We fit prosthetic arms to individual wearers, and several of our clients are performers. We need a battery-powered right arm for people who have lost a hand below the elbow, worked by their own muscles and made to be seen on stage.

1. Ten arms a year, each to one wearer's measurements. Those below are typical.
2. The remaining forearm is 43 x 52 mm and ends 97 mm past the elbow's axis. The elbow is 60 mm across its bones, the arm just above it 51 mm, and the upper arm 58 x 57 mm.
3. The wearer puts it on and takes it off with the other hand. What touches the limb must wash, and sweat must stay out of the wiring.
4. The wearer's own elbow moves the forearm, from straight to at least 95 degrees.
5. Hand at most 205 mm long and 90 mm across the knuckles; elbow to fingertip at most 500 mm.
6. It carries a 49 N bag hung from the fingers with the arm down, also with the power off. It holds 9.8 N in a fist and 3.9 N in a pinch.
7. Open to closed in 2.5 s.
8. At most 850 g on the arm and 1 kg in all. Anything worn elsewhere goes on a belt 40 mm wide and 2 to 3.5 mm thick.
9. Six hours of normal use per charge.
10. A lift or a jolt must not open the hand. The wearer's other hand must be able to open it and to cut the power.
11. Three lines of red glass stones run along the forearm. Between them it stays plain white; elsewhere it is covered in clear stones at 3.3 mm pitch. Light shows beside the lines when the hand closes.
12. Dry indoor use. Our workshop opens hand and elbow with hand tools, without disturbing the stones.
13. A middle-priced product: the finish may cost money, but tooling for ten arms may not.

The designer's answer:

## What the bag asks of each finger

The bag settles the drives. Its 49 N hangs on the first segments of four fingers, so each carries about 12.3 N. The middle of its pad lies at most 16 mm along the segment and about 7.6 mm under its axis. With the knuckles at 60° the lever is 16 sin 60° + 7.6 cos 60° = 17.7 mm, which makes 217 N mm. With the arm down, the elbow carries the bag and about 7 N of arm, 56 N in all.

A fist puts 2.45 N on each fingertip. A pinch puts 3.9 N on the thumb and as much on the index finger. The bag must hold without current, so the drive must be self-locking.

## Main choices

| Question | Chosen | Alternative | Why it loses |
|---|---|---|---|
| Number of drives | five, one per digit | one for four fingers | the bag asks 3 x 34 N, and 29 N for the little finger, 131 N in all; a small screw actuator holds 35 N. A catch could take the bag off it, but not a fist, which asks up to 4 x 22 = 88 N of its 40 N |
| Place of drives | in the palm | in the forearm | the forearm's skin is closed by stones, so they could not be reached |
| Finger joints | rubber webs | pins and springs | 14 pins and 14 springs, where one strip does both jobs |
| Hold on the arm | on the waist above the elbow | strap friction | 56 N at a friction of 0.3 needs a squeeze of 187 N |
| Battery | on the belt | in the forearm | 85 g more brings the arm to 840 g of its 850, and needs a hatch in the stones |

## Five drives in one palm

I choose a bought 12 V actuator with a lead screw: 36.5 x 15 x 21.5 mm, 20 mm stroke, 40 N rated, 50 N peak. It holds 35 N without current. Four stand side by side, 60 mm of cases in a palm about 80 mm wide. The fifth lies flat beneath them and points at the thumb. The pocket's front wall takes each case's thrust.

## One tendon per digit, and no pins

Each digit curls by a loop of 0.4 mm braid from the rod's eye to a bar in the fingertip. The joints share it freely, so the finger wraps round what it holds.

The tendon leaves the palm and enters the finger 8 mm from the knuckle's axis and 3.4 mm under it (7 and 3.2 mm at the little finger). Its lever therefore grows with the bend: 8 sin 30° + 3.4 cos 30° = 6.9 mm at 60°.

| Case | Working | Tendon needs | Drive gives |
|---|---|---|---|
| Bag, knuckles at 60° | 217 / 6.9, plus 3 N for the web | 34 N | 35 N, no current |
| Fist, middle finger's middle joint | 2.45 x 34 / 4.3, plus 3 N | 22 N | 40 N |
| Pinch, thumb base at 72° | (3.9 x 46 + 25) / 7.5 | 27 N | 40 N |
| Pinch, index finger's middle joint at 68° | 3.9 x 28 / 3.9, plus 3 N | 31 N | 40 N |

If the thumb's end straightens, the pinch's lever grows to 55 mm. A tendon 7 mm from the base's axis and 3 mm under it, as at the thumb's end joint, would then need 37 N. Once the motor rests, the screw holds only 35 N. At the thumb's base the tendon therefore runs as at the fingers, 8 mm from the axis and 3.4 mm under it: (3.9 x 55 + 25) / (8 sin 36° + 3.4 cos 36°) = 32 N. With 3 N to spare this is to be tested. Thick objects bend the base less and ask more: at 50° (3.9 x 55 + 20) / 6.5 = 36 N, which the resting screw does not hold, so the thumb's rod needs a catch.

The webs open the joints and keep the segments together. They should not carry the tendon's thrust, so each flank of a joint has a knob of 2.2 mm radius in a cup. On the back the segments meet in a slit, which is the open stop. On the palm side a notch closes at full curl.

## Hanging on the elbow's bones

The arm narrows from 60 mm to 51 mm above the elbow. The cuff grips there, between a 2 mm swell on its outer side and a wedge on its inner side. The wedge sits on a tongue cut in the cuff's wall, which springs out to let the elbow pass. A strap then locks it. Both are meant to be done with one hand.

The forearm turns on two 8 mm brass bushes in the cuff's ears. At 28 N a side on 3 mm of ear, the pressure is 28 / (8 x 3) = 1.2 MPa. A wave spring under each flange takes up play with 30 N/mm x 0.6 mm = 18 N. Cuff and socket meet at both ends of the swing and serve as the stops.

The remaining forearm sits in a separate cup with a 2 mm silicone liner, which pulls out for washing. The cup shuts the limb off from the wiring. A tube with a 2 mm bore leads from its tip to the outside, so that air can leave as the limb goes in.

## A forearm that stays shut

Once the stones are on, the forearm's inside is closed for good. What needs regular service therefore lies in the hand, on the cuff, at the hip or under the light box's own cover. Four LEDs there feed four 1 mm side-glow fibres, laid in grooves beside the red lines. A bare cover would leave 33 x 73 mm without stones, so it carries its own sheet of 10 x 22 clear ones. Its screws sit in its side, and the sheet comes off with it.

The hand plugs onto an oval spigot, 46 x 34 mm, with two keys and five M3 screws. The spigot's other end is held in the socket by eight screws under the stones.

## Power, signals and leads

Five stalled motors draw 5 x 0.21 A. With lights and logic that makes 1.14 A, or 13 W at 11.1 V, behind a 2 A fuse. The hip pack holds the battery, a rocker switch that cuts the power, and an open button. A second open button sits under the forearm.

Two muscle sensors lie in the cuff. The workshop pots them up to their electrodes and round the lead's exit, so that they can be wiped in place. A twitch of the biceps closes the hand. It takes two twitches of the triceps, with the biceps at rest, to open it.

The supply lead runs over the shoulder and down the cuff. It is tied there with the sensors' leads, and all three cross the elbow in a slack loop to one eight-way plug.

## Pieces, materials and processes

At ten a year, each to new measurements, moulds are out. Powder printing needs no supports and gives closed, curved shapes. It asks for openings that let powder out, 0.4 mm across a fit, and tendon ways that are drilled clear afterwards.

| Pieces | Material | Process |
|---|---|---|
| Cuff, socket, limb cup, wrist adaptor, palm, back cover and panel, 14 digit segments, button boss, box cover, hip case | PA12 | nylon powder printing |
| Tray, light box, hip lid, belt clip | PETG | filament printing |
| 14 hinge webs in three sizes | polyurethane rubber sheet | laser cutting |
| Pads | nitrile rubber sheet | laser cutting |
| Pivot bushes | brass C360 | turning, tapped M3 |
| Three circuit boards | FR4 | etched and assembled |
| Actuators, sensors, battery, liner, stones, plugs, screws | – | bought |

## Building and opening it

1. Snap webs and segments onto the palm, from the knuckles outward.
2. Seat the actuators, tie each tendon taut with its rod out, and bond the pads.
3. Screw down the tray and the control board.
4. Bond cup, vent tube and button boss into the socket; screw in the wrist adaptor.
5. Fit light box and fibres, then glue the stones, with a separate sheet on the box's cover.
6. Screw on the hand and close its back cover.
7. Slide the forearm onto the cuff, put the bushes in from inside and screw them from outside.

For service, the hand's back comes off with five screws. The forearm leaves the cuff once one plug, two screws and their bushes are out. With the hand open, a fingertip's pad peels off to tie a new tendon.

## Check against the brief

| Need | Verdict |
|---|---|
| 1. Ten a year, each fitted | met: no tooling |
| 2, 3. Fit, one-handed, washable | sizes met: the liner takes 43 x 52 mm to 97 mm past the axis, and the cuff's bore is 58 x 57 mm at the top, 51 mm at the waist and 60 mm at the elbow; washing missed at the cuff: the liner washes, but the cuff leaves the forearm only with tools, so it can only be wiped. It needs a thin lining, open at the electrodes, that pulls out for washing, and a bore and pivots set wider by its thickness; how the lining is held and how it passes the wedge and the bushes have to be worked out; comfort, one-handed use and sweat at the sensors' leads to be tested |
| 4. Elbow 95° | met: 105° |
| 5. Size | met: hand about 183 mm long and 76 mm across the knuckles, elbow to fingertip about 448 mm |
| 6. Bag, 49 N, power off | missed with nearly straight fingers, which do not hold it without a catch; round a handle, with knuckles at 60°, it asks 34 N of the 35 N held without current, so it needs the catch there too, to be tested |
| 6. Fist, 9.8 N | met: 22 N of 40 N |
| 6. Pinch, 3.9 N | to be tested: 27 N at the thumb, or 32 N with its end straight, and 31 N at the index finger, of 35 N held at rest; missed on thick objects, which ask 36 N, until the rods have their catches |
| 7. Closing, 2.5 s | to be tested: 20 mm at 10 mm/s = 2.0 s without load at 12 V, about 2.2 s at the battery's 11.1 V, and the webs slow it a little |
| 8. Mass and belt | estimated at 755 g on the arm and 905 g in all without the catches, lining and pads still to be worked out, to be weighed with them; belt met: the clip's gap is 42 x 4 mm, and a rib in it presses on the belt |
| 9. Six hours | 1,000 mAh / 0.14 A = 7 h; the mean current is to be tested |
| 10. Safe opening, power cut | missed with the bag: a jolt to over 1.02 times its weight can open the fingers; buttons and switch met; muscle signals to be tested on the wearer |
| 11. Stones and light | stones missed at the elbow's pivots, a vent, the button and the light box's sides, which stay bare, and the buyer is asked whether they may; met elsewhere; brightness to be tested |
| 12. Service | met for the hand; not shown at the elbow: the bushes are round, and a fingertip may not hold them against screws set in thread lock, so each flange needs a slot for a key |
| 13. Cost | tooling met: no piece needs a mould; the price is not costed, and printing, actuators and stones have to be priced before release |

The weak spots come from my own choices and stay open:

- The bag has little reserve for jolts: the screws hold (35 - 3) x 6.9 / 217 = 1.02 times its weight. Flatter fingers, or a handle beyond the middle of the pads, hold less. Each digit's rod needs a catch that holds it without current, lets go when the motor opens the finger, and can be freed by the other hand; its load and room have to be worked out.
- The elbow's stops are not made for a fall on the arm. The wearer's instructions must say so, and the workshop must check cuff and socket after each fall. How they break is to be tried, since the ears lie against the skin, and the cuff's lining has to cover them.
- A fault in the forearm's harness or its button costs stones. Both must be made to come out without that, or the buyer asked whether stones may be relaid.
- With the forearm level, a heavy load bears on a short limb, so the bag is for a hanging arm only. Elbows bend all the same, so the liner needs thicker pads there, to be sized and tried on the wearer.

## The bag can still fall

The model that follows has no catches on the rods, no lining in the cuff, no slots in the bushes and no thicker pads in the liner. All of them hold up its release, and so does the buyer's word on the bare places, and a harness and button that come out without harm to the stones or the buyer's word that these may be relaid.

design.py (build123d, millimetres) builds the pieces and their assembly, and ends with product, the parts list, where each made piece names the folder of its shop programs. Its other words: bodies: what moves as one, the first standing still; joins: how the copies of a body hold; joints: a tree, each at 0 in the pose drawn; stops: copies that meet at the end of a range; couples: gears, screws, belts and cables; cables: drawn only; order: each copy with the way it comes from, and how far; show: about six seconds of the product at work; stands: false if it is held, hung or bolted down; mounted: what a wall, door or bench holds; carries: the load of its use; yearly: how many are made in a year; spec: the ratings, loads, sizes and flows of such a product; drives: what moves each axis; tools: tool points with their payload. Part 1 of 3:

FILE: design.py
"""Crystal-covered myoelectric right arm: cuff, forearm socket, light box, five-motor hand and hip pack."""
import math
from collections import Counter
from functools import cache

from build123d import *


# ---------------------------------------------------------------- pose
# Forearm and hand: x runs to the fingers, y to the thumb, z out of the back of the hand.
ELBOW_HEIGHT, ARM_RAISE, ARM_ROLL = 275, 46, 41
FOREARM = 273
ELBOW_AT, ELBOW_TILT = (8, 16, -4), -14
ELBOW_BEND, ELBOW_RANGE = 87, 105
CLOSED = 1 / 6  # how far the actuators have drawn in
HIP_AT, HIP_TURN = (-96, 233, 0), 3

# ---------------------------------------------------------------- fits and fasteners
PLAY, FIT = 0.2, 0.4  # at a seam between printed pieces; across a pocket or spigot, whose sintered faces stray 0.15
SMALL_PILOT, SMALL_CLEAR, SMALL_HEAD = 1.8, 2.4, 4.8  # 2.2 mm thread-forming screws
LARGE_PILOT, LARGE_CLEAR, LARGE_HEAD = 2.3, 3.2, 6.0  # 2.9 mm thread-forming screws
M3, M3_CLEAR, M3_HEAD, INSERT_D, INSERT_LONG = 3, 3.4, 6.2, 4, 4
BOARD_THICK, BOARD_HOLE = 0.8, 2.4

# ---------------------------------------------------------------- socket
SOCKET_ROWS = [(10, 36.5, 39), (32, 38.5, 42), (58, 38.5, 42.5), (105, 36, 38), (160, 32.5, 30), (220, 28, 22.5), (250, 26.5, 20.5), (FOREARM, 26.5, 20.5)]  # x, half width, half height
SOCKET_WALL, CROOK_PLAY = 3, 1  # at full bend the rim keeps so far from the arm in the cuff
RIM_AT, RIM_SLANT = 14.5, (-5, 2.5)
VENT, VENT_D, CUP_VENT = (107, 122), 4, (60, -19)  # x and angle round the socket: the shell's own vent by the light box, and that of the limb cup
PLUG_OVAL, PLUG_LONG = (21, 15), 16
SOCKET_SCREWS, SOCKET_SCREW_SEAT = 8, 2.9  # driven for good before the stones go over them
# The limb cup has a soft liner that pulls out for washing. A tube from their tips to the outside lets the air out and in
# as the limb comes and goes (0.2 kPa at 30 cm3 a second), and keeps sweat from the wiring
VENT_TUBE, VENT_BOSS, VENT_SEAT, VENT_SLANT, LINER_HOLE = (3, 2), (6.4, 9), 5, 45, 4  # outside and bore; diameter and length of a boss; depth to which the tube is bonded
CUP_ROWS = [(31, 25.5, 30), (55, 25.5, 29.5), (80, 24, 27.5), (96, 19, 21.5), (105, 12, 13), (109, 4, 4)]
VENT_BIGHT = [(117, 8), (110, 20), (94, 25), (78, 26)]
CUP_OFFSET, CUP_SLANT = 8.5, 13  # of its mouth from the socket's axis; it points at the elbow's axis
CUP_WALL, LINER_WALL, CUP_RIM, CUP_RIM_LONG = 2, 2, (34, 35.2), 18
HARNESS_ANGLE, HARNESS_AT, ELBOW_WAYS = 191, 26.5, (13, 9)  # the eight-way receptacle in the cup's rim, behind the limb
LEAD_D, SENSOR_LEAD_D = 2.6, 1.6
BOSS_AT, BOSS_D, BOSS_HIGH, BOSS_EDGE = (222, 197), 18, 5, 2.5  # x and angle of the round boss under the forearm, which holds a second open button
BOSS_DIMPLE, BOSS_PANEL, BOSS_SPIGOT, BOSS_BORE = (8, 2), 2, 13, 10  # diameter and depth round the button

# Stones: lines of (x, angle), and the seams of the clear mesh. Each stone is a shallow pyramid
STONE, STONE_BACK, STONE_HIGH, GLUE = 3.3, 0.85, 1.2, 0.15
RED_STONE, FINE_STONE = 2.8, 2
UPPER_LINE = [(40, -34), (52, -29), (90, -2), (122, 21), (146, 35), (177, 55), (206, 80), (222, 96), (238, 111), (255, 118), (272, 120)]
MIDDLE_LINE = [(44, -18), (60, -7), (95, 30), (123, 58), (147, 74), (170, 89), (198, 107), (221, 121), (238, 130), (250, 130), (257, 127)]
LOWER_LINE = [(47, 97), (62, 90), (80, 81), (104, 81), (133, 87), (153, 94), (181, 108), (200, 119), (213, 126)]
OUTER_SEAM, UNDER_SEAM, INNER_SEAM = 152, 226, 300
FIBRE_D, FIBRE_BESIDE, FIBRE_BEND = 1, 2.4, 13
FIBRES = [(UPPER_LINE, 1, 205, 72), (MIDDLE_LINE, -1, 195, 72), (MIDDLE_LINE, 1, 150, 48), (LOWER_LINE, -1, 140, 56)]  # line, side, from x, to x

# ---------------------------------------------------------------- elbow
# On each side a low swelling of the socket reaches over an ear of the cuff. Its rows: along it from the pivot, half width, z from, z to, lean in per cent
SWELLING_ANGLE = -35
SWELLING_ROWS = [(-14, 1.5, 35, 37, 0), (-12.5, 6.3, 33, 39.3, 0), (-9.5, 10.3, 31.5, 41, 0), (-5, 13.1, 30.5, 42.3, 0), (0, 14, 30, 43, 0), (8, 14.5, 27, 43.3, -8),
                 (17, 15, 26, 44, -16), (26, 14.5, 28, 44.7, -16), (34, 13, 32, 44.7, -10), (40, 10, 36, 43.7, -4), (45, 6, 38.5, 42.2, 0), (48, 2, 39.5, 41, 0)]
INNER_RISE = (3, 36, 11)  # the inner one is higher by so much, so far along it, over so long
EAR, EAR_FACE, EAR_PLAY = 14, 35, 0.3  # radius of the cuff round the pivot, the face on which the socket turns, and the gap between them
EAR_END = 45  # the angle at which an ear's round runs into the slanted edge of the cuff's point
# The elbow's stops: when straight, the slanted edges of the cuff's two points lie on the socket; at full bend the front edges of its ears meet the socket
BUSH_D, BUSH_FLANGE, BUSH_LIP, BUSH_PILOT, BUSH_CHAMFER = 8, 16, 1, 2.7, 0.3  # it goes in from inside the cuff, and its end is screwed into the socket
WASHER, WASHER_SEAT = (11, 15.8, 0.7), 32  # bore, outside and fitted height of a light wave spring that is 1.3 high when free
BUSH_END, PIVOT_WALL, TAP_DRILL = EAR_FACE + EAR_PLAY + BUSH_PILOT, 1.8, 2.5
BUSH_LONG = BUSH_END - WASHER_SEAT + WASHER[2]
CUFF_ROWS = [(-132, 31.5, 31, 6), (-85, 31, 32, 2.5), (-45, 30, 33.5, -0.5), (-10, 29, 32.5, -0.5), (25, 29, 32, 0)]  # x, half depth, half width, lean
CUFF_CURL, CUFF_SQUARE = (-40, 8), (-45, 3.5)  # from x on, its back curls in by so much round the elbow, and its front grows so full
CUFF_SWELL, SWELL_AT, SWELL_WIDE, SWELL_LONG = 5.5, -8, 14, (26, 17)  # it rises to meet the socket's swellings, and fades over so long on the outer and the inner side
SKIN_EDGE = 0.8  # round on the rims that bear on the skin
CUFF_WALL, CUFF_FRONT, CUFF_SLIT = 2.4, (43, 29), 4
CUFF_ARCH = 10  # round in the corners of the opening at the front
CUFF_POINT, CUFF_BEHIND, ELBOW_TIP = (-6, -13), (10, -25), (26, 15, -7)  # y of the edge that runs furthest down; where the rim ends behind; half length, half width and z of the gap for the elbow's tip
PROUD = 1.2  # lands on the inner side
LACE_HOLES, LACE_D, LACE_BESIDE = (-118, -100, -82, -64, -46), 1.5, 5.5  # along the slit behind
# The arm hangs on a waist of 51 mm above the elbow's bones, between a swell on the outer side and a wedge on a wing cut in the inner side.
# With its strap undone, 4 N swing the wing out until the bore is the elbow's 60 mm; done up, the strap locks it
WAIST, WAIST_AT, WAIST_LONG = 2, -38, 16
WING, WING_HEAD, WING_GAP, WING_ANGLE = (-117, -34, 12), (30, 22), 2, 270  # root, end and width; length and width of its head
WING_RELIEF = 3  # radius of the hole in which each slot ends, tangent to the wing's flank
WEDGE_ROWS = [(-74, 4, -29.6, -28.6), (-64, 7, -30.4, -27), (-53, 10, -31.2, -23.6), (-44, 10.4, -31.8, -22.3), (-38, 10, -32, -24.2), (-34.5, 8.5, -32.2, -28.5)]  # x, half width, z of its back and its face
STRAP, STRAP_AT, STRAP_BAR = (15, 1), -48, 6  # it is sewn round the bar on one side of the wing, and doubles back round the other
# The sensors lie in blind pockets of the bore, over the biceps and the long head of the triceps, and the arm presses them home
SENSOR, SENSOR_SEAT, SENSOR_AT, SENSOR_ANGLES = (34, 18, 3.5), 2.5, -88, (0, 222)  # the pocket's floor lies so far under the outside
SENSOR_RIM, SENSOR_RAMP = (1.2, 2), 5  # width and height of the rim round a pocket
LEAD_GROOVE, GROOVE_FLOOR = (-99, (298, 314)), 1  # x of the front sensor's lead, and the angles between which it comes out
LEAD_ANGLE, LEAD_CLIP_AT, SADDLE_ANGLE, SADDLE_AT, SADDLE, TIE = 246, -125, 208, -44, (7, 6.5, 3), (2.5, 1)

# ---------------------------------------------------------------- light box
BOX_AT, BOX_ANGLE, BOX_SEAT, BOX_SLOPE = 153, 162, 28, 4.4
BOX_LONG, BOX_WIDE, BOX_HIGH, BOX_ARCH, BOX_WALL = 71, 31, 9.5, 3.5, 1.6
COVER_WALL, COVER_LIP = 1.6, 0.5
BOX_SEAT_SIZE = [size + COVER_WALL + 2 * (COVER_LIP + PLAY) for size in (BOX_LONG, BOX_WIDE)]
BOX_SCREWS, COVER_SCREWS, COVER_SCREW_Z = (-27, 13), (-24, 24), 6.5
LIGHT_BOARD, LIGHT_BOARD_AT, LIGHT_HOLES, LED_PITCH, LED_Z = (24, 24), (-9, 0, 6.4), ((-8, -8.5), (-8, 8.5)), 5, 0.5
HOLDER_AT, FIBRE_EXIT, LIGHT_LEAD_AT = 3.4, 29, (-31, 8)

# ---------------------------------------------------------------- wrist
SPIGOT_OVAL, SPIGOT_LONG, SPIGOT_BORE = (23, 17), 11, (16, 10)
KEY_ANGLES, KEY = (215, 270), (4, 1.5)
WRIST_SCREW_X, WRIST_SCREW_SEAT = 5.5, 2.4
BACK_SCREW_ANGLES = (63, 100, 163)
PALM_SCREW_ANGLES = (240, 300)
WRIST_WAY = (20, 7)  # the harness passes with its plug
# The plugs at the elbow and in the hip case's rear wall are of one series with 3 mm pitch. A detent holds them, and lets go at a pull of one hand or at a snag
CONNECTOR_LONG, CONNECTOR_LIP, CONNECTOR_NOSE, CONNECTOR_GRIP, CONNECTOR_CATCH = 14, 1.5, 7, 12, 0.5

# ---------------------------------------------------------------- hand
# x, y from, y to, z from, z to, fullness below and above (each toward the little finger and the thumb), lean and skew in per cent
PALM_ROWS = [
    (0, -27, 27, -21, 21, 2, 2, 2, 2, 0, 0),
    (13, -32, 35, -29.5, 19.5, 2.1, 2.5, 2.8, 2.8, -6, 0),
    (27, -35, 41, -36.5, 17.5, 2, 2.8, 3.2, 3.2, -11, 0),
    (43, -37, 44.5, -39.5, 14, 2.1, 3, 2.8, 3, -14, 0),
    (59, -38.5, 43.5, -37, 10.5, 2.1, 3.2, 2.6, 2.6, -16, 1),
    (73, -39, 41.5, -33, 5, 2.4, 3.2, 2.7, 2.5, -13, 5),
    (85, -39.5, 39, -29.5, -3.5, 3, 3.3, 2.9, 2.8, -8, 9),
    (96, -39.5, 35, -28.5, -11, 3.7, 3.5, 3.1, 2.5, -4, 12),
    (108, -40.5, 29, -29.5, -16, 4.3, 3.9, 3.4, 2.4, 1, 16),
]
PALM_POINTS, VALLEY = 56, (1.4, 6, 13)  # depth, width and length of the hollows between the knuckles
THENAR_SPLAY, THENAR_TILT = 68, 4  # the ball of the thumb
THENAR_ROWS = [(-46, -15, 10, 0, 12), (-37, -22, 16, -8, 13), (-28, -24, 18, -12, 13.5), (-19, -21, 17, -13, 13), (-11, -15, 14, -12.2, 12), (-4, -12, 12, -11.2, 11.2), (3, -10.8, 10.8, -10.8, 10.8)]
PALM_WALL, HOLLOW_TO = 2, 82
PARTING_AT, PARTING_SLOPE = -4.8, (0.12, 0.075)  # the seam runs along both sides, and falls so much along and across to end in the knuckles' slits
PANEL_OUTLINE = [(24, -10), (28, 9), (33, 21), (46, 27), (65, 25), (65, 3), (63, -13), (54, -14), (44, -10)]
PANEL_PROUD, PANEL_SUNK, PANEL_LEDGE = 0.6, 0.9, 2.5
HOOK_STONE = 2.6
OUTER_HOOK = [(9, -16.5), (22, -17), (40, -19), (55, -24), (65, -26), (72, -22), (75, -14), (75, -2), (74, 13), (77, 27)]
INNER_HOOK = [(9, -13.3), (24, -12.5), (44, -13), (55, -17), (62, -16.5), (66.5, -10), (68, 3), (67, 16), (72.5, 27)]
HOOK_FILL = [(47, -17), (56, -20.7), (64, -21.3), (69, -17), (71, -10), (71.5, 1), (70.5, 13), (72, 20)]

# The motor bay
BAY_DROP, BAY_PITCH, BAY_ROLL = 6, 14, -7
ACTUATOR, ROD_AXIS, ROD_D, EYE_D, EYE_SPAN, STROKE = (36.5, 15, 21.5), 4.5, 6, 3, 42, 20  # PQ12 type
LUG = (2.75, 5, 2.5)  # eye behind the case, width, radius
PULL, PULL_RATED, ROD_SPEED = 50, 40, 10
ROD_WAY, LOOP_ROOM = 8, 1.5  # room for the tendon beside the rod and ahead of it
TAIL, TAIL_AT = (75, 6, 0.3), 7  # the actuator's flat flex leaves its rear face so far above the rod
TAIL_CORES, TAIL_PITCH = 5, 1  # two for the motor, three for the potentiometer
# Each flex is rolled or creased across its width, so that it reaches its socket with the contacts down and core 1 on pin 1.
# A fold: the straight run before it and its twist, then angle (toward the back of the flex), radius and skew of the crease
TAIL_FOLDS = {
    "index": [(1, 0, 180, 5.1, -6.7), (33.3, 0, -180, 0.2, 0), (9.9, 0, 180, 0.2, 51.7), (4, 0, -180, 1.05, 0)],
    "middle": [(2.4, 0, 180, 5.1, 0.5), (47, 0, -180, 1.45, -1.5)],
    "ring": [(0.6, 0, 180, 5.1, 2.6), (49.2, 0, -180, 1.45, -0.7)],
    "little": [(1, 0, 180, 5.1, 3.8), (27.7, 0, -180, 0.2, 0), (14.3, 0, 180, 0.2, -45.6), (3.4, 0, -180, 1.05, 0)],
    "thumb": [(1, 0, -90, 5, 0), (2.6, 0, -71.6, 3, 0), (6.2, 0, 86.6, 1.5, 0), (4.8, 0, 180, 0.3, 53.2), (30.2, 90, -106.3, 2, 0)],
}
THUMB_TAIL_WAY = [(10, -8), (17, -8), (20, -11.2), (32, -11.2), (32, 22), (10, 22)]  # the slot in which the thumb's flex rises
CRADLE = 2  # depth of the round seat under each case
TRAY, TRAY_THICK, TRAY_GROOVE = (14, 68, -23, 22), 1.2, 0.4  # from, to, from, to
TRAY_EARS, TRAY_EAR = [(55, 21), (49, -23)], (8, 11)  # over the two outer cases
TRAY_NOTCHES = [[(40, 23), (40, 15), (56, 11), (56, 19), (48, 21), (48, 23)], [(25, -24), (45, -24), (45, -18), (25, -18)]]  # where their flexes are doubled back
POSTS, POST_D = [(19, 16.8), (61.5, -18.5), (65, 16)], 5.6
BOARD = (14, 68, -21.5, 20)
# Sockets on the board's edge: the middle of the mouth, and the way it faces
LEAD_SOCKETS = {"index": (44, 20, 90), "middle": (68, 6.5, 0), "ring": (68, -7.5, 0), "little": (29, -21.5, 270), "thumb": (14, -12, 180)}
HARNESS_SOCKET, HARNESS_PITCH, SERVICE_SOCKET = (14, 4, 180), 1.5, (47, -21.5, 270)
BACK_BOSSES, BACK_BOSS_D, BACK_BOSS_FOOT, BACK_SCREW_SEAT = [(74, -21), (77, 15.5)], 5.6, 0.5, -3

# Digits: knuckle, (splay, tilt, roll), segment lengths, width, the actuator's rear and yaw in the bay
DIGITS = {
    "index": ((98, 28, -23), (16, 8, 1), (32, 18, 21), 17, (23, 24.9, 0)),
    "middle": ((102, 5, -21.5), (10, 6, -5), (36, 19, 28), 17.5, (25, 8.7, -4)),
    "ring": ((96.5, -15, -20), (5, -2, 0), (33, 19, 26), 16.5, (20.5, -7.1, -6.5)),
    "little": ((90, -32, -17), (-3, -5, 0), (25, 17, 19), 14.5, (17, -23.3, -6.5)),
    "thumb": ((44.5, 57.5, -29), (76, 14, -48), (36, 29), 22, (31.5, -16.1, 75)),
}
FINGERS = list(DIGITS)[:4]
JOINT_RANGE, JOINT_SET = (90, 90, 60), (0, 0, 4)  # knuckle, middle and tip joint: travel, and the bend that is printed in
FIST = 0.93  # share of that travel at which the fingertips come down on the palm
JOINT_WIDTH, THUMB_WIDTH, DIGIT_HIGH = (1, 0.93, 0.85), (1, 0.72), 0.88  # of a digit's width, at each joint; height to width
FINGER_DOME, THUMB_DOME = 5.3, 6.6
SLIT, KNUCKLE_ROOM = 0.15, 0.8  # the palm keeps so far from a finger's flank
# The printers take no elastomer, so each joint has a separate web of polyurethane rubber, 95 Shore A, which opens it,
# and on each flank a round knob in a cup, which takes the tendon's thrust, side loads and twist
WEB_NAMES = ("Hinge", "Thin hinge", "Tip hinge")
WEBS = {"index": (0, 1, 2), "middle": (0, 1, 2), "ring": (0, 1, 2), "little": (1, 1, 2), "thumb": (0, 0)}  # which of these each joint has
WEB_WIDE, WEB_THICK, WEB_TAB = (8, 7.5, 6.5), (2, 1.5, 1.5), (5, 4.2, 3.8)
WEB_SPAN, WEB_RISE, WEB_ROOM = (7, 4.5, 3), (1.5, 1.4, 1.2), 1  # the walls in which a web's ends sit, from the axis; room for its arch
PRELOAD = (30, 24, 16)  # between the slots of a straight digit; the webs open it with 7.5, 3 and 2 N mm, and are strained 17 % at most
# Each end of a web is an arrowhead, which is pushed through its slot and snaps behind two shoulders. It slides a little there as the web bends
WEB_BARB, WEB_NECK, WEB_SLIDE = 0.7, 1.4, 0.5  # on each side; length of the slot's narrow mouth; play behind the shoulders
KNOB_R, KNOB_PLAY, CUP_LIP, CHEEK = 2.2, 0.3, 1.6, 0.9
# Each tendon is a closed loop of pre-stretched polyethylene braid, 300 N a strand. It is hitched to the rod's eye, and its ends
# are tied together round a bar in the fingertip, with a triple fisherman's knot that is proved at 100 N and glued
TENDON_D, TENDON_WAY, TENDON_FLARE, PALM_WAY = 0.4, 1.2, 0.3, 10
ANCHOR_D, ANCHOR_AT, KNOT_ROOM = 3, (3, -0.8), (6, 3.6, 1.6)  # the bar, behind the dome and under the axis; length, width and roof of the pocket round it
# The mouths of its ways on each side of a joint: from the axis, and under it. Most of the stroke goes to the knuckle, which carries a bag
KNUCKLE_MOUTHS = {"index": (8, 3.4), "middle": (8, 3.4), "ring": (8, 3.4), "little": (7, 3.2), "thumb": (8, 3.4)}
OUTER_MOUTHS = [(4.5, 1.7), (3, 1.6)]
THUMB_END_MOUTH = (7, 3)
LONG_PAD, SHORT_PAD, PAD_SUNK, PAD_ROW = (15, 8, 1), (7, 7, 1), 0.6, 16  # the long pads of the fingers lie equally far from their knuckles
PALM_PAD, PALM_PAD_AT, PALM_PAD_LEAN = (26, 26, 2), (70, -3, -31), (-11, -15)

# ---------------------------------------------------------------- hip pack
CASE, CASE_WALL, LID_THICK = (26, 46, 94), 2, 2
SEAM_AT, SEAM = -8.5, 0.5
BATTERY, BATTERY_EDGE, BATTERY_SUNK = (20, 34, 60), 4, 14  # at its foot, and to the middle of its top
BATTERY_ROWS = [(24, 22.5, 35, 6, -0.5), (38, 22.5, 35, 7, 0), (54, 20.5, 34, 6, 0.8), (72, 17.5, 32, 5, 1.5)]  # the soft wrap: z, thickness, width, round and lean
BATTERY_SLANT, WRAP = (-10, 25), 1.2  # of its top, toward the back and toward the wearer; the wrap's rim stands so far round the end
BALANCE_LOOP = [(-11, -4, 30, -1, 0, -1), (-21, -8, 18), (-27, -10, 5, 0, 0, -1), (-23, -10, 1, 1, 0, 0.3), (-17, -8, 10), (-11, -6, 20, 1, 0, 1)]  # the charging lead, with its plug tucked into the wrap
TAPE, TAPE_SQUEEZED = (12, 1), 0.7  # foam round the foot of the battery
ROCKER, ROCKER_BEZEL, ROCKER_Z, BUTTON_D, BUTTON_Z = (10, 15), 1.5, 62, 5, 76
POWER_BOARD, POWER_BOARD_Z, POWER_HOLES = (36, 36), 30, [(x, y) for x in (-14, 14) for y in (-14, 14)]
POWER_SOCKETS = {"battery": (11, 3, "PH"), "main switch": (-12, -4, "XH"), "open button": (-6, 12, "ZH"), "arm lead": (4, 12, "PH")}
JST = {"XH": (2.5, 7), "PH": (2, 5.7), "ZH": (1.5, 4.5)}  # pitch and height of the plugs of each series
BATTERY_WAYS, ARM_WAYS, REAR_SOCKETS = (7, 6), (10, 6), [(-4, 65), (5.5, 52)]  # two and three ways, staggered in the rear wall to leave room for fingers
LID_SCREWS = [(-18, 5), (18, 5), (18, 74)]
CLIP, CLIP_GAP, CLIP_Z, CLIP_SCREWS, CLIP_SCREW_DROP = (66, 24, 3), 4, 81, (-6, 6), 6  # for a 40 mm belt, 2 to 3.5 thick
CLIP_FOOT, BELT_ROOM, CLIP_PINCH, BARB, BARB_SUNK = (6, 10), 42, 1.2, 3, 0.8  # a rib presses on the belt, and a square barb hooks under it

# ---------------------------------------------------------------- frames
ARM = Pos(0, 0, ELBOW_HEIGHT) * Rot(0, -ARM_RAISE, 0) * Rot(ARM_ROLL, 0, 0)
HAND = ARM * Pos(FOREARM, 0, 0)
ELBOW = Pos(ELBOW_AT) * Rot(ELBOW_TILT, 0, 0)
CUFF = ARM * ELBOW * Rot(0, 0, -ELBOW_BEND)
RIM = Pos(RIM_AT, 0, 0) * Rot(0, *RIM_SLANT)
FULL_BEND = ELBOW * Rot(0, 0, -ELBOW_RANGE)
SWELLING = ELBOW * Rot(0, 0, SWELLING_ANGLE)
PIVOTS = [Rot(flip, 0, 0) for flip in (0, 180)]
ELBOW_SOCKET = Rot(HARNESS_ANGLE, 0, 0) * Location(Plane((CUP_ROWS[0][0], HARNESS_AT, 0), x_dir=(0, 0, 1), z_dir=(-1, 0, 0)))
LIGHT = Rot(BOX_ANGLE - 90, 0, 0) * Pos(BOX_AT, 0, BOX_SEAT) * Rot(0, BOX_SLOPE, 0)
BAY = Pos(0, 0, -BAY_DROP) * Rot(0, BAY_PITCH, 0) * Rot(BAY_ROLL, 0, 0)
PARTING = Plane((0, 0, PARTING_AT), z_dir=(*PARTING_SLOPE, 1))
HIP = Pos(HIP_AT) * Rot(0, 0, HIP_TURN)
UP, DOWN = (Align.CENTER, Align.CENTER, Align.MIN), (Align.CENTER, Align.CENTER, Align.MAX)
AHEAD, BEHIND = (Align.MIN, Align.CENTER, Align.CENTER), (Align.MAX, Align.CENTER, Align.CENTER)


# ================================================================ shapes that several pieces share
def between(rows, x):
    """The row at x, on a smooth curve through the rows."""
    x = min(max(x, rows[0][0]), rows[-1][0])
    k = max(i for i, row in enumerate(rows[:-1]) if row[0] <= x)
    before, a, b, after = rows[max(k - 1, 0)], rows[k], rows[k + 1], rows[min(k + 2, len(rows) - 1)]
    step = b[0] - a[0]
    t = (x - a[0]) / step
    return [
        (1 + 2 * t) * (1 - t) ** 2 * p + t * t * (3 - 2 * t) * q + step * t * (1 - t) * ((1 - t) * (q - o) / (b[0] - before[0]) - t * (r - p) / (after[0] - a[0]))
        for o, p, q, r in zip(before, a, b, after)
    ]


def steps(start, end, count):
    return [start + (end - start) * k / count for k in range(count + 1)]


def bell(x, long):
    return math.exp(-((x / long) ** 2))


def outline(x, y0, y1, z0, z1, below=2, above=2, lean=0, skew=0, count=20):
    """Points round a section across x. Its fullness below and above is 2 for an ellipse, and more for a squarer shape; a pair holds toward -y and +y."""
    points = []
    for turn in steps(0, 2 * math.pi, count)[:-1]:
        c, s = -math.sin(turn), -math.cos(turn)
        n = above if s > 0 else below
        n = n[c > 0] if isinstance(n, (tuple, list)) else n
        reach = (abs(c) ** n + abs(s) ** n) ** (-1 / n)
        y, z = reach * c * (y1 - y0) / 2, reach * s * (z1 - z0) / 2
        points.append(Vector(x + y * skew / 100, (y0 + y1) / 2 + y, (z0 + z1) / 2 + z + y * lean / 100))
    return points


def loop(points):
    return Wire([Edge.make_spline(points, periodic=True, parameters=list(range(len(points) + 1)))])


def section(*row):
    return loop(outline(*row))


def lofted(rows):
    return Solid.make_loft([section(*row) for row in rows])


def oval_body(rows):
    """A solid through ellipses (x, half width, half height)."""
    return lofted([(x, -a, a, -b, b) for x, a, b in rows])


def on_oval(x, a, b, angle):
    """A frame on an ellipse across x, with its z pointing outward."""
    c, s = math.cos(math.radians(angle)), math.sin(math.radians(angle))
    return Location(Plane((x, a * c, b * s), x_dir=(1, 0, 0), z_dir=(0, b * c, a * s)))


def spot(frame, x=0, y=0, z=0):
    return (frame * Pos(x, y, z)).position


def rod(start, end, d):
    way = Vector(end) - Vector(start)
    return Solid.make_cylinder(d / 2, way.length, Plane(start, z_dir=way))


def studded(nodes, cells):
    """Flat-backed stones on a thin carrier. nodes: key to (point, normal); cells: the corners of each stone."""
    lifted = lambda key, height: nodes[key][0] + nodes[key][1] * height
    back, girdle = {k: lifted(k, GLUE) for k in nodes}, {k: lifted(k, STONE_BACK) for k in nodes}
    sides = {(a, b) for cell in cells for a, b in zip(cell, cell[1:] + cell[:1])}
    facets = []
    for cell in cells:
        crown = sum((lifted(k, STONE_HIGH) for k in cell), Vector()) / len(cell)
        facets += [(back[cell[0]], back[b], back[a]) for a, b in zip(cell[1:], cell[2:])]
        for a, b in zip(cell, cell[1:] + cell[:1]):
            facets.append((girdle[a], girdle[b], crown))
            if (b, a) not in sides:
                facets += [(back[a], back[b], girdle[b]), (back[a], girdle[b], girdle[a])]
    return Solid(Shell([Face(Wire.make_polygon(facet)) for facet in facets]))


def stone_line(places, width):
    """One row of stones from place to place, each a (point, normal)."""
    nodes = {}
    for k, (point, normal) in enumerate(places):
        along = places[min(k + 1, len(places) - 1)][0] - places[max(k - 1, 0)][0]
        across = normal.cross(along).normalized() * (width / 2)
        nodes[k, 0], nodes[k, 1] = (point - across, normal), (point + across, normal)
    return studded(nodes, [[(k, 0), (k + 1, 0), (k + 1, 1), (k, 1)] for k in range(len(places) - 1)])


# ================================================================ socket
def socket_point(x, angle):
    _, a, b = between(SOCKET_ROWS, x)
    return Vector(x, a * math.cos(math.radians(angle)), b * math.sin(math.radians(angle)))


def on_socket(x, angle):
    """Point and outward normal of the socket's skin."""
    around = socket_point(x, angle + 1) - socket_point(x, angle - 1)
    along = socket_point(x + 1, angle) - socket_point(x - 1, angle)
    return socket_point(x, angle), around.cross(along).normalized()


def socket_body(inset=0, start=SOCKET_ROWS[0][0], end=FOREARM):
    return oval_body([(x, *(half - inset for half in between(SOCKET_ROWS, x)[1:])) for x in steps(start, end, 30)])


def per_mm(x, angle):
    """Degrees round the socket for one millimetre."""
    return 2 / (socket_point(x, angle + 1) - socket_point(x, angle - 1)).length


def beside(line, x, distance):
    """The angle of a path that keeps its distance from a line of stones."""
    angle = between(line, x)[1]
    slope = (between(line, x + 1)[1] - between(line, x - 1)[1]) / 2
    return angle + distance * math.hypot(per_mm(x, angle), slope)


def fibre_path(line, side, start, end, depth=0.3 * FIBRE_D):
    places = [on_socket(x, beside(line, x, side * FIBRE_BESIDE)) for x in steps(start, end, 10)]
    return [point - normal * depth for point, normal in places]


def fibre_inlet(line, side, start, end):
    """Where a fibre leaves the inside of the socket, ahead of its groove."""
    x = start + 12
    point, normal = on_socket(x, beside(line, x, side * FIBRE_BESIDE))
    return point - normal * (SOCKET_WALL + 2)


def fibre_curve(fibre):
    return Edge.make_spline([fibre_inlet(*fibre), *fibre_path(*fibre)])


def fibre_groove(fibre):
    path = fibre_curve(fibre)
    with BuildPart() as groove:
        with BuildSketch(Plane(path @ 0, z_dir=path % 0)):
            Circle(FIBRE_D * 0.7)
        sweep(path=path)
    return groove.part


def socket_screw_frames():
    return [on_oval(FOREARM - PLUG_LONG / 2, *PLUG_OVAL, (k + 0.5) * 360 / SOCKET_SCREWS) for k in range(SOCKET_SCREWS)]


ARM_IN_CUFF = [half - CUFF_WALL + CROOK_PLAY for half in CUFF_ROWS[-1][1:3]]


def upper_arm():
    """The room that the wearer's upper arm needs at full bend."""
    with BuildPart() as arm:
        with BuildSketch(Plane.YZ):
            Ellipse(*ARM_IN_CUFF)
        extrude(amount=-80)
    return arm.part.moved(FULL_BEND)


def swelling(side):
    """Over the outer pivot (side 1) or the inner one."""
    rise = lambda x: (side < 0) * INNER_RISE[0] * bell(x - INNER_RISE[1], INNER_RISE[2])
    return lofted([(x, -half, half, *sorted((side * z0, side * (z1 + rise(x)))), 2.2, 2.2, side * lean) for x, half, z0, z1, lean in SWELLING_ROWS]).moved(SWELLING)


CUFF_END = CUP_ROWS[0][0] - ELBOW_AT[0]


def ear_room():
    """What the cuff's ears and points sweep between the two swellings."""
    with BuildPart() as room:
        with BuildSketch(Plane(ELBOW)):
            Circle(EAR + 2 * EAR_PLAY)
            with Locations(Rot(0, 0, -ELBOW_RANGE)):
                Rectangle(60, 2 * EAR, align=BEHIND[:2])
            Polygon((-EAR, 0), (-EAR, -EAR), (CUFF_END + 1, -EAR), (CUFF_END + 1, CUFF_POINT[0]), (CUFF_END, CUFF_POINT[0]), Vector(EAR, 0).rotate(Axis.Z, EAR_END), align=None)
        extrude(amount=EAR_FACE + EAR_PLAY, both=True)
    return room.part


def over_socket(x, angle, height):
    point, normal = on_socket(x, angle)
    return Location(Plane(point + normal * height, z_dir=normal))


BOSS = over_socket(*BOSS_AT, PLAY)
BOSS_BUTTON = BOSS * Pos(0, 0, BOSS_HIGH - BOSS_DIMPLE[1])


def make_button_boss():
    """Bonded on its land with the button in it, before the stones are laid."""
    with BuildPart() as boss:
        Cylinder(BOSS_D / 2, BOSS_HIGH, align=UP)
        fillet(boss.edges().sort_by(Axis.Z)[-1], BOSS_EDGE)
        Cylinder(BOSS_SPIGOT / 2, SOCKET_WALL, align=DOWN)
        chamfer(boss.edges().sort_by(Axis.Z)[0], 0.4)
        with Locations((0, 0, BOSS_HIGH - BOSS_DIMPLE[1])):
            Cylinder(BOSS_DIMPLE[0] / 2, BOSS_HIGH, align=UP, mode=Mode.SUBTRACT)
            with Locations((0, 0, -BOSS_PANEL)):
                Cylinder(BOSS_BORE / 2, BOSS_HIGH, align=DOWN, mode=Mode.SUBTRACT)
        Hole((BUTTON_D + 0.3) / 2)
    return boss.part


def vent_outlet():
    """On the socket's skin, with z slanting inward and toward the wrist."""
    point, normal = on_socket(*CUP_VENT)
    return inward(point, point + Vector(math.tan(math.radians(VENT_SLANT)), 0, 0) - normal)


def vent_inlet():
    """On the inside of the limb cup's tip, with z slanting out toward the front."""
    tip = CUP_ROWS[-1][0] - CUP_WALL
    return Rot(ELBOW_TILT, 0, 0) * Pos(tip, cup_middle(tip), 0) * Rot(0, 0, VENT_SLANT) * Rot(0, 90, 0)


def vent_boss():
    return rod((0, 0, 0), (0, 0, VENT_BOSS[1]), VENT_BOSS[0])


def vent_bores():
    """The air's way through a boss, and the tube's seat."""
    long = VENT_BOSS[1]
    return [rod((0, 0, -VENT_SEAT), (0, 0, long), VENT_TUBE[1] + FIT), rod((0, 0, long - VENT_SEAT), (0, 0, long + 1), VENT_TUBE[0] + PLAY)]


def make_vent_tube():
    """As it lies. It is long enough to be bonded at both ends before the cup is pushed home."""
    inlet, outlet, long = vent_inlet(), vent_outlet(), VENT_BOSS[1]
    bight = [spot(Rot(ELBOW_TILT, 0, 0), *point) for point in VENT_BIGHT]
    with BuildPart() as tube:
        with BuildLine() as path:
            first = Line(spot(inlet, z=long - VENT_SEAT), spot(inlet, z=long))
            Spline(first @ 1, *bight, spot(outlet, z=long), tangents=[first % 1, -outlet.z_axis.direction])
            Line(spot(outlet, z=long), spot(outlet, z=long - VENT_SEAT))
        with BuildSketch(Plane(first @ 0, z_dir=first % 0)):
            Circle(VENT_TUBE[0] / 2)
            Circle(VENT_TUBE[1] / 2, mode=Mode.SUBTRACT)
        sweep(path=path.wire())
    return tube.part


def make_socket():
    seat = CUP_ROWS[0][0] + CUP_RIM_LONG
    with BuildPart() as socket:
        add(socket_body())
        with Locations(RIM):
            Box(20, 100, 100, align=BEHIND, mode=Mode.SUBTRACT)
        add([swelling(side) for side in (1, -1)])
        with Locations(BOSS):
            Cylinder(BOSS_D / 2, SOCKET_WALL + 2, align=DOWN)
        add(socket_body(SOCKET_WALL, seat + 2, FOREARM - PLUG_LONG - 2), mode=Mode.SUBTRACT)
        # seat and shoulder for the limb cup
        for ease, depth in ((FIT / 2, seat), (-1.5, seat + 3)):
            with BuildSketch(Plane.YZ):
                Ellipse(*(half + ease for half in CUP_RIM))
            extrude(amount=depth, mode=Mode.SUBTRACT)
        # the crook of the elbow, and the pivots
        add([ear_room(), upper_arm()], mode=Mode.SUBTRACT)
        with BuildSketch(Plane(FULL_BEND)), Locations((-2 * EAR, 0)):
            Rectangle(60, 2 * EAR, align=BEHIND[:2])
        extrude(amount=60, both=True, mode=Mode.SUBTRACT)
        with Locations(*[ELBOW * frame * Pos(0, 0, BUSH_END) for frame in PIVOTS]):
            Cylinder((BUSH_D + PLAY) / 2, 2 * BUSH_PILOT, align=DOWN, mode=Mode.SUBTRACT)
            Cylinder(M3_CLEAR / 2, PIVOT_WALL, align=UP, mode=Mode.SUBTRACT)
            with Locations((0, 0, PIVOT_WALL)):
                Cylinder(M3_HEAD / 2, 10, align=UP, mode=Mode.SUBTRACT)
        with Locations(BOSS):
            Cylinder((BOSS_SPIGOT + FIT) / 2, 2 * SOCKET_WALL, align=DOWN, mode=Mode.SUBTRACT)
        # seat of the light box, with its backing and the ways for lead and fibres
        add((LIGHT * Box(BOX_LONG + 8, BOX_WIDE - 2, 2.5, align=DOWN, mode=Mode.PRIVATE)) & socket_body(0.5))
        with Locations(LIGHT):
            with Locations([(x, 0, 0) for x in BOX_SCREWS]):
                Cylinder(3, 7, align=DOWN)
                Cylinder(SMALL_PILOT / 2, 7, align=DOWN, mode=Mode.SUBTRACT)
            with Locations((-COVER_WALL / 2, -COVER_WALL / 2)):
                Box(*BOX_SEAT_SIZE, 20, align=UP, mode=Mode.SUBTRACT)
            with Locations((FIBRE_EXIT, 0)):
                Box(9, 18, 8, mode=Mode.SUBTRACT)
            with Locations(LIGHT_LEAD_AT):
                Cylinder(2.5, 8, mode=Mode.SUBTRACT)
        # wrist
        with BuildSketch(Plane.YZ.offset(FOREARM)):
            Ellipse(*(half + FIT / 2 for half in PLUG_OVAL))
        extrude(amount=-PLUG_LONG - 4, mode=Mode.SUBTRACT)
        with Locations(*socket_screw_frames()), Locations((0, 0, SOCKET_SCREW_SEAT)):
            Cylinder(LARGE_HEAD / 2, 6, align=UP, mode=Mode.SUBTRACT)
            Cylinder(LARGE_CLEAR / 2, 4, align=DOWN, mode=Mode.SUBTRACT)
        point, normal = on_socket(*VENT)
        add(rod(point + normal, point - normal * (SOCKET_WALL + 1), VENT_D), mode=Mode.SUBTRACT)
        add(vent_boss().moved(vent_outlet()) & socket_body(0.5))
        add([bore.moved(vent_outlet()) for bore in vent_bores()], mode=Mode.SUBTRACT)
        add([fibre_groove(fibre) for fibre in FIBRES], mode=Mode.SUBTRACT)
    return socket.part


def cup_middle(x):
    return CUP_OFFSET - (x - CUP_ROWS[0][0]) * math.tan(math.radians(CUP_SLANT))


def cup_body(inset=0, past=0):
    """The limb cup's outside, or a face so far within it; past draws its mouth out."""
    rows = []
    for k, (x, a, b) in enumerate(CUP_ROWS):
        before, after = CUP_ROWS[max(k - 1, 0)], CUP_ROWS[min(k + 1, len(CUP_ROWS) - 1)]
        taper = math.atan2(before[1] - after[1], after[0] - before[0])
        x, a, b = x - (inset * math.sin(taper) if k else past), a - inset * math.cos(taper), b - inset * math.cos(taper)
        rows.append((x, cup_middle(x) - a, cup_middle(x) + a, -b, b))
    return lofted(rows).rotate(Axis.X, ELBOW_TILT)


def make_limb_cup():
    mouth = Plane.YZ.offset(CUP_ROWS[0][0])
    with BuildPart() as hollow:  # behind the limb the rim is a shell, with the receptacle in its face
        with BuildSketch(mouth.offset(CUP_WALL)):
            Ellipse(*(half - CUP_WALL for half in CUP_RIM))
            Rectangle(50, 100, rotation=ELBOW_TILT, align=(Align.MIN, Align.CENTER), mode=Mode.SUBTRACT)
        extrude(amount=CUP_RIM_LONG)
    with BuildPart() as cup:
        with BuildSketch(mouth):
            Ellipse(*CUP_RIM)
        extrude(amount=CUP_RIM_LONG)
        add(hollow.part, mode=Mode.SUBTRACT)
        add(cup_body(0, 1).split(mouth.offset(CUP_WALL / 2)))
        add(vent_boss().moved(vent_inlet()))
        add([cup_body(CUP_WALL, 1), upper_arm()], mode=Mode.SUBTRACT)
        add([bore.moved(vent_inlet()) for bore in vent_bores()], mode=Mode.SUBTRACT)
        with Locations(ELBOW_SOCKET):
            Box(*(size + 0.3 for size in ELBOW_WAYS), 3 * CUP_WALL, mode=Mode.SUBTRACT)
    return cup.part


def make_liner():
    """As it lies in the cup, trimmed at the crook and punched at the tip."""
    with BuildPart() as liner:
        add(cup_body(CUP_WALL, 1))
        add([cup_body(CUP_WALL + LINER_WALL, 2), upper_arm()], mode=Mode.SUBTRACT)
        split(bisect_by=Plane.YZ.offset(CUP_ROWS[0][0] + PLAY))
        with Locations(vent_inlet().position):
            Cylinder(LINER_HOLE / 2, 4 * LINER_WALL, rotation=(0, 90, 0), mode=Mode.SUBTRACT)
    return liner.part


def red_line(line, width=RED_STONE):
    path = Edge.make_spline([socket_point(*between(line, x)) for x in steps(line[0][0], line[-1][0], 24)])
    return stone_line([on_socket(*between(line, (path @ t).X)) for t in steps(0, 1, round(path.length / STONE))], width)


def make_upper_red_line():
    return red_line(UPPER_LINE)


def make_middle_red_line():
    return red_line(MIDDLE_LINE)


def make_lower_red_line():
    return red_line(LOWER_LINE, FINE_STONE)


def bare(point, margin=0.3):
    """Where the socket takes no stones: round the vent, the boss, the light box, the swellings and the rim."""
    if (point - socket_point(*VENT)).length < VENT_D / 2 + 2 * margin:
        return True
    x, y, z = (BOSS.inverse() * Pos(point)).position
    if z > -8 and math.hypot(x, y) < BOSS_D / 2 + margin + 0.2:
        return True
    x, y, z = (LIGHT.inverse() * Pos(point)).position
    if z > -8 and abs(x + COVER_WALL / 2) < BOX_SEAT_SIZE[0] / 2 + margin and abs(y + COVER_WALL / 2) < BOX_SEAT_SIZE[1] / 2 + margin:
        return True
    x, y, z = (SWELLING.inverse() * Pos(point)).position
    if abs(z) > EAR and x < SWELLING_ROWS[-1][0] and abs(y) < between(SWELLING_ROWS, x)[1] + margin + 0.5:
        return True
    if (RIM.inverse() * Pos(point)).position.X < margin:
        return True
    x, y, z = (FULL_BEND.inverse() * Pos(point)).position
    return math.hypot(max(x, 0), y) < EAR + 1 + margin or x < 0 and math.hypot(y / (ARM_IN_CUFF[0] + 1 + margin), z / (ARM_IN_CUFF[1] + 1 + margin)) < 1


def in_one_piece(cells):
    """The stones that hang together, side to side, with the one in the middle of the sheet."""
    sides = lambda cell: zip(cell, cell[1:] + cell[:1])
    owner = {side: k for k, cell in enumerate(cells) for side in sides(cell)}
    found, fresh = set(), {len(cells) // 2}
    while fresh:
        found |= fresh
        fresh = {owner[b, a] for k in fresh for a, b in sides(cells[k]) if (b, a) in owner} - found
    return [cells[k] for k in sorted(found)]


def crystal_mesh(seam, edge):
    """Square rows of stones, laid from a straight seam to the angle edge(x), where the mesh is trimmed."""
    nodes, counts = {}, []
    way = 1 if edge(FOREARM) > seam else -1
    rings = steps(SOCKET_ROWS[0][0] + 0.5, FOREARM - 0.5, round((FOREARM - SOCKET_ROWS[0][0]) / STONE))
    for i, x in enumerate(rings):
        angles = [seam + way * GLUE * per_mm(x, seam)]
        while way * (edge(x) - angles[-1]) > 1.4 * STONE * per_mm(x, angles[-1]):
            angles.append(angles[-1] + way * STONE * per_mm(x, angles[-1]))
        counts.append(len(angles))
        nodes.update({(i, j): on_socket(x, angle) for j, angle in enumerate([*angles, edge(x)])})
    cells = []
    for i, (m, n) in enumerate(zip(counts, counts[1:])):
        for j in range(max(m, n)):
            corners = [(i, min(j, m)), (i, min(j + 1, m)), (i + 1, min(j + 1, n)), (i + 1, min(j, n))]
            cells.append(list(dict.fromkeys(corners))[::way])
    left_out = {key for key, (point, _) in nodes.items() if bare(point)}
    trimmed = {}
    for i, j in left_out:  # stones at a cut-out are trimmed to its edge
        ways = [nodes[other][0] - nodes[i, j][0] for other in ((i, j + 1), (i, j - 1), (i + 1, j), (i - 1, j)) if other in nodes and other not in left_out]
        spots = (nodes[i, j][0] + toward * share for share in steps(0.1, 0.8, 7) for toward in ways)
        if point := next((point for point in spots if not bare(point)), None):
            trimmed[i, j] = point, nodes[i, j][1]
    whole = set(nodes) - left_out
    nodes.update(trimmed)
    cells = [[key for key in cell if key in whole or key in trimmed] for cell in cells if whole.intersection(cell)]
    cuts_corner = lambda cell: any(bare((nodes[a][0] + nodes[b][0]) / 2, -0.1) for a, b in zip(cell, cell[1:] + cell[:1]))
    return studded(nodes, in_one_piece([cell for cell in cells if len(cell) > 2 and (whole.issuperset(cell) or not cuts_corner(cell))]))


def outer_edge(x):
    lines = (UPPER_LINE, RED_STONE), (MIDDLE_LINE, RED_STONE), (LOWER_LINE, FINE_STONE)
    return max(beside(line, x, width / 2 + 0.4) for line, width in lines if x < line[-1][0] + STONE)


def make_outer_mesh():
    return crystal_mesh(OUTER_SEAM, outer_edge)


def make_under_mesh():
    return crystal_mesh(OUTER_SEAM, lambda x: UNDER_SEAM)


def make_inner_mesh():
    return crystal_mesh(INNER_SEAM, lambda x: UNDER_SEAM + 0.3)


def make_top_mesh():
    return crystal_mesh(INNER_SEAM, lambda x: 360 + beside(UPPER_LINE, x, -RED_STONE / 2 - 0.4))


# ================================================================ elbow and cuff
def on_cuff(x, angle):
    """A frame on the cuff's outside, with x along it and z outward."""
    behind, here, ahead = (Pos(0, 0, lean) * on_oval(x, a, b, angle) for x, a, b, lean in (between(CUFF_ROWS, x + step) for step in (-1, 0, 1)))
    along = ahead.position - behind.position
    return Location(Plane(here.position, x_dir=along, z_dir=along.cross(here.y_axis.direction)))

def cuff_body(inset=0, past=0, waist=0):
    """The cuff's outside, or with inset and waist its bore, which has no swell."""
    top, end, sections = CUFF_ROWS[0][0], CUFF_ROWS[-1][0], []
    for x in steps(top - past, end + past, 17):
        _, a, b, lean = between(CUFF_ROWS, x)
        curl = CUFF_CURL[1] * (max(x - CUFF_CURL[0], 0) / (end - CUFF_CURL[0])) ** 2
        full = (2, 2 if waist else 2 + (CUFF_SQUARE[1] - 2) * bell(min(x, 0), CUFF_SQUARE[0] / 2))
        points = outline(x, inset + curl - a, a - inset, lean + inset - b, lean + b - inset - waist * bell(x - WAIST_AT, WAIST_LONG), full, full, count=28)
        swell = lambda p: 0 if waist else CUFF_SWELL * p.Z / b * bell(p.Y, SWELL_WIDE) * bell(x - SWELL_AT, SWELL_LONG[p.Z < 0 and x < SWELL_AT])
        sections.append(loop([p + Vector(0, 0, swell(p)) for p in points]))
    return Solid.make_loft(sections)


def sensor_frames():
    """On the floor of each sensor's pocket, with z toward the skin."""
    return [on_cuff(SENSOR_AT, angle) * Pos(0, 0, -SENSOR_SEAT) * Rot(180, 0, 0) for angle in SENSOR_ANGLES]


def saddle_frame():
    return on_cuff(SADDLE_AT, SADDLE_ANGLE)


def lead_clip_frame():
    return on_cuff(LEAD_CLIP_AT, LEAD_ANGLE) * Pos(0, 0, LEAD_D / 2 + PLAY)


def swelling_room():
    """What a swelling of the socket sweeps outside the cuff's ear."""
    with BuildPart() as room:
        with BuildSketch(Plane.XY.offset(EAR_FACE)):
            Circle(EAR + 2 * EAR_PLAY)
            for bend in steps(0, ELBOW_RANGE, 2):
                with Locations(Rot(0, 0, SWELLING_ANGLE + bend)):
                    Rectangle(40, 2 * EAR + 8 * EAR_PLAY, align=AHEAD[:2])
        extrude(amount=10)
    return room.part


def cuff_slit():
    """Down the back, where it widens round the elbow's tip."""
    with BuildPart() as slit:
        with BuildSketch(Plane.XZ.offset(EAR)):
            Polygon(*[(x - 1, lean + side * CUFF_SLIT / 2) for side in (-1, 1) for x, _, _, lean in CUFF_ROWS[::-side]], align=None)
            with Locations((CUFF_BEHIND[0], ELBOW_TIP[2])):
                Ellipse(*ELBOW_TIP[:2])
        extrude(amount=30)
    return slit.part


STRAP_SLOT = WING_HEAD[1] / 2 + WING_GAP + STRAP_BAR


def cuff_relief():
    """What stands proud on the cuff's inner side: the wing and the land under its strap."""
    with BuildPart() as relief:
        with BuildSketch(), Locations((STRAP_AT, 0)):
            RectangleRounded(3 * STRAP[0], 2 * STRAP_SLOT + WING_GAP, 5)
            RectangleRounded(STRAP_AT - WING[0] + WING[2] / 2, WING[2] + WING_GAP, 5, align=BEHIND[:2])
        extrude(amount=-2 * EAR_FACE)
        add(cuff_body(-PROUD, -2 * SKIN_EDGE), mode=Mode.INTERSECT)
    return relief.part


def lead_groove():
    """In the bore, from the front sensor round to the inner side, where a slot lets its lead out."""
    x, (slot_from, slot_to) = LEAD_GROOVE
    _, a, b, lean = between(CUFF_ROWS, x)
    sector = lambda *angles: [(0, 0), *(tuple(Vector(2 * a, 0).rotate(Axis.Z, angle))[:2] for angle in angles)]
    with BuildPart() as groove:
        with BuildSketch(Plane.YZ.offset(x).shift_origin((x, 0, lean))):
            Ellipse(a - GROOVE_FLOOR, b - GROOVE_FLOOR)
            Polygon(*sector(slot_from, 345), align=None, mode=Mode.INTERSECT)
            Polygon(*sector(slot_from, slot_to), align=None)
        extrude(amount=(SENSOR_LEAD_D + PLAY) / 2, both=True)
    return groove.part


def make_cuff():
    root, end, wide = WING
    with BuildPart() as cuff:
        add([cuff_body(), cuff_relief()])
        with BuildSketch(Plane.XY) as opening:
            with BuildLine():
                front = Polyline((-CUFF_FRONT[0], 45), (-CUFF_FRONT[1], EAR), (0, EAR))
                ear = CenterArc((0, 0), EAR, 90, EAR_END - 90)
                Polyline(ear @ 1, *[(CUFF_END, y) for y in CUFF_POINT], CUFF_BEHIND, (CUFF_BEHIND[0], -45), (40, -45), (40, 45), front @ 0)
            make_face()
            fillet(opening.vertices().sort_by_distance((-CUFF_FRONT[1], EAR))[0], CUFF_ARCH)
            fillet(opening.vertices().group_by(Axis.X)[-2], 2)
        extrude(amount=60, both=True, mode=Mode.SUBTRACT)
        # a saddle to which the three leads are tied, and a clip for the supply lead
        with Locations(saddle_frame()):
            Box(SADDLE[0], SADDLE[1], 2 * SADDLE[2])
            with Locations((0, 0, PLAY)):
                Box(TIE[0] + FIT, 2 * SADDLE[1], TIE[1] + FIT, align=UP, mode=Mode.SUBTRACT)
        with Locations(lead_clip_frame()):
            Cylinder(LEAD_D / 2 + 1.4, 6, rotation=(0, 90, 0))
            Cylinder(LEAD_D / 2 + 0.1, 6, rotation=(0, 90, 0), mode=Mode.SUBTRACT)
            Box(6, LEAD_D - 0.6, LEAD_D + 1, align=UP, mode=Mode.SUBTRACT)
        add(cuff_body(CUFF_WALL, 1, WAIST), mode=Mode.SUBTRACT)
        fillet(cuff.faces().sort_by(Axis.X)[0].edges(), SKIN_EDGE)
        # the pivots, each with a seat for its wave washer
        add([swelling_room().moved(frame) for frame in (PIVOTS[0], Pos(0, 0, -2 * EAR_FACE - 10))], mode=Mode.SUBTRACT)
        Cylinder((BUSH_FLANGE + FIT) / 2, 2 * WASHER_SEAT, mode=Mode.SUBTRACT)
        Cylinder((BUSH_D + EAR_PLAY) / 2, 2 * EAR_FACE, mode=Mode.SUBTRACT)
        # the laced slit behind
        add(cuff_slit(), mode=Mode.SUBTRACT)
        with Locations(*[on_cuff(x, 180) * Pos(0, side * LACE_BESIDE) for x in LACE_HOLES for side in (1, -1)]):
            Cylinder(LACE_D / 2 + FIT, 12, mode=Mode.SUBTRACT)
        # the wing with its wedge, and a slot for the strap on each side
        add(lofted([(x, -half, half, back, face, 4, 3) for x, half, back, face in WEDGE_ROWS]))
        with BuildSketch():
            for gap, mode in ((WING_GAP, Mode.ADD), (0, Mode.SUBTRACT)):
                for long, across in (WING_HEAD, (end - root, wide)):
                    with Locations((end - long / 2, 0)):
                        RectangleRounded(long + 2 * gap, across + 2 * gap, WING_GAP + gap, mode=mode)
            with Locations((root + WING_GAP, 0)):
                Rectangle(wide, 2 * wide, align=BEHIND[:2], mode=Mode.SUBTRACT)
                with GridLocations(1, wide + 2 * WING_RELIEF, 1, 2):
                    Circle(WING_RELIEF)
            with Locations((STRAP_AT, 0)), GridLocations(1, 2 * STRAP_SLOT + WING_GAP, 1, 2):
                SlotCenterToCenter(STRAP[0], WING_GAP)
        extrude(amount=-2 * EAR_FACE, mode=Mode.SUBTRACT)
        # the sensors' pockets, each with a ramp over which the arm slides
        rim = [size + FIT + 2 * SENSOR_RIM[0] for size in SENSOR[:2]]
        for frame in sensor_frames():
            for height, ramp in ((CUFF_WALL - SENSOR_SEAT - FIT, SENSOR_RAMP), (SENSOR_RIM[1], 0)):
                with BuildSketch(Plane(frame).offset(height)):
                    RectangleRounded(rim[0] + 2 * ramp, rim[1] - PLAY, 3)
            loft()
            with BuildSketch(frame):
                RectangleRounded(SENSOR[0] + FIT, SENSOR[1] + FIT, 2)
            extrude(amount=2 * SENSOR[2], mode=Mode.SUBTRACT)
        add(lead_groove(), mode=Mode.SUBTRACT)
        with BuildSketch(sensor_frames()[1]), Locations((SENSOR[0] / 2 + SENSOR_RAMP - 1, 0)):
            SlotOverall(2 * SENSOR_RAMP, SENSOR_LEAD_D + FIT)
        extrude(amount=SENSOR[2], both=True, mode=Mode.SUBTRACT)
    return cuff.part


def make_pivot_bush():
    """The flange's outer face is z = 0. The bore is tapped M3."""
    with BuildPart() as bush:
        Cylinder(BUSH_FLANGE / 2, BUSH_LIP, align=DOWN)
        Cylinder(BUSH_D / 2, BUSH_LIP + BUSH_LONG, align=DOWN)
        chamfer([bush.edges().filter_by(GeomType.CIRCLE).sort_by(Axis.Z)[k] for k in (0, -1)], BUSH_CHAMFER)
        Hole(M3 / 2)
    return bush.part


def make_wave_washer():
    with BuildPart() as washer:
        Cylinder(WASHER[1] / 2, WASHER[2], align=UP)
        Hole(WASHER[0] / 2)
    return washer.part


def make_muscle_sensor():
    with BuildPart() as sensor:
        Box(*SENSOR, align=UP)
        fillet(sensor.edges().filter_by(Axis.Z), 2)
        fillet(sensor.faces().sort_by(Axis.Z)[-1].edges(), SKIN_EDGE)
        with Locations((0, 0, SENSOR[2])), GridLocations(11, 1, 3, 1):
            Box(5, 12, 0.8, align=UP)
        fillet(sensor.edges().group_by(Axis.Z)[-1], 0.6)
    return sensor.part


def make_cuff_strap():
    """Done up, with its two layers as one over the wing"""
    wide, thick = STRAP
    _, a, b, lean = between(CUFF_ROWS, STRAP_AT)

    def band(inner, outer, near, far):
        """Between two depths from the cuff's outside, and two distances from the wing's middle."""
        with BuildSketch() as piece:
            Ellipse(a + outer, b + outer)
            Ellipse(a + inner, b + inner, mode=Mode.SUBTRACT)
            Rectangle(2 * far, 2 * b, align=(Align.CENTER, Align.MAX), mode=Mode.INTERSECT)
            if near:
                Rectangle(2 * near, 4 * b, mode=Mode.SUBTRACT)
        return piece.sketch

    bar = STRAP_SLOT - STRAP_BAR
    with BuildPart() as strap:
        with BuildSketch(Plane.YZ.offset(STRAP_AT).shift_origin((STRAP_AT, 0, lean))):
            add(band(PROUD, PROUD + 2 * thick, 0, STRAP_SLOT))
            add(band(-CUFF_WALL - thick, PROUD + thick, bar - thick, STRAP_SLOT + thick))
            add(band(-CUFF_WALL, PROUD, bar, STRAP_SLOT), mode=Mode.SUBTRACT)
        along = on_cuff(STRAP_AT, WING_ANGLE).x_axis.direction
        extrude(amount=wide / 2, dir=along, both=True)
    return strap.part


def make_cable_tie():
    """Drawn tight under the saddle's bridge and over the leads, without its head"""
    wide, thick = TIE
    low, high = PLAY + thick + FIT, SADDLE[2] + LEAD_D
    with BuildPart() as tie:
        with BuildSketch(Plane.YZ):
            with Locations((0, (low + high) / 2)):
                RectangleRounded(SADDLE[1] + 2 * thick, high - low + 2 * thick, 1.5 * thick)
                Rectangle(SADDLE[1], high - low, mode=Mode.SUBTRACT)
        extrude(amount=wide / 2, both=True)
    return tie.part


# ================================================================ light box
ARCH_RADIUS = (BOX_WIDE / 2) ** 2 / (2 * BOX_ARCH) + BOX_ARCH / 2


def arch(y0, y1, rise, x0, x1):
    """A bar along x under the arch of the light box, raised by rise."""
    with BuildPart() as bar:
        with BuildSketch(Plane.YZ.offset(x0)):
            with Locations((0, BOX_HIGH + BOX_ARCH - ARCH_RADIUS)):
                Circle(ARCH_RADIUS + rise)
            with Locations(((y0 + y1) / 2, 0)):
                Rectangle(y1 - y0, 30, align=(Align.CENTER, Align.MIN), mode=Mode.INTERSECT)
        extrude(amount=x1 - x0)
    return bar.part
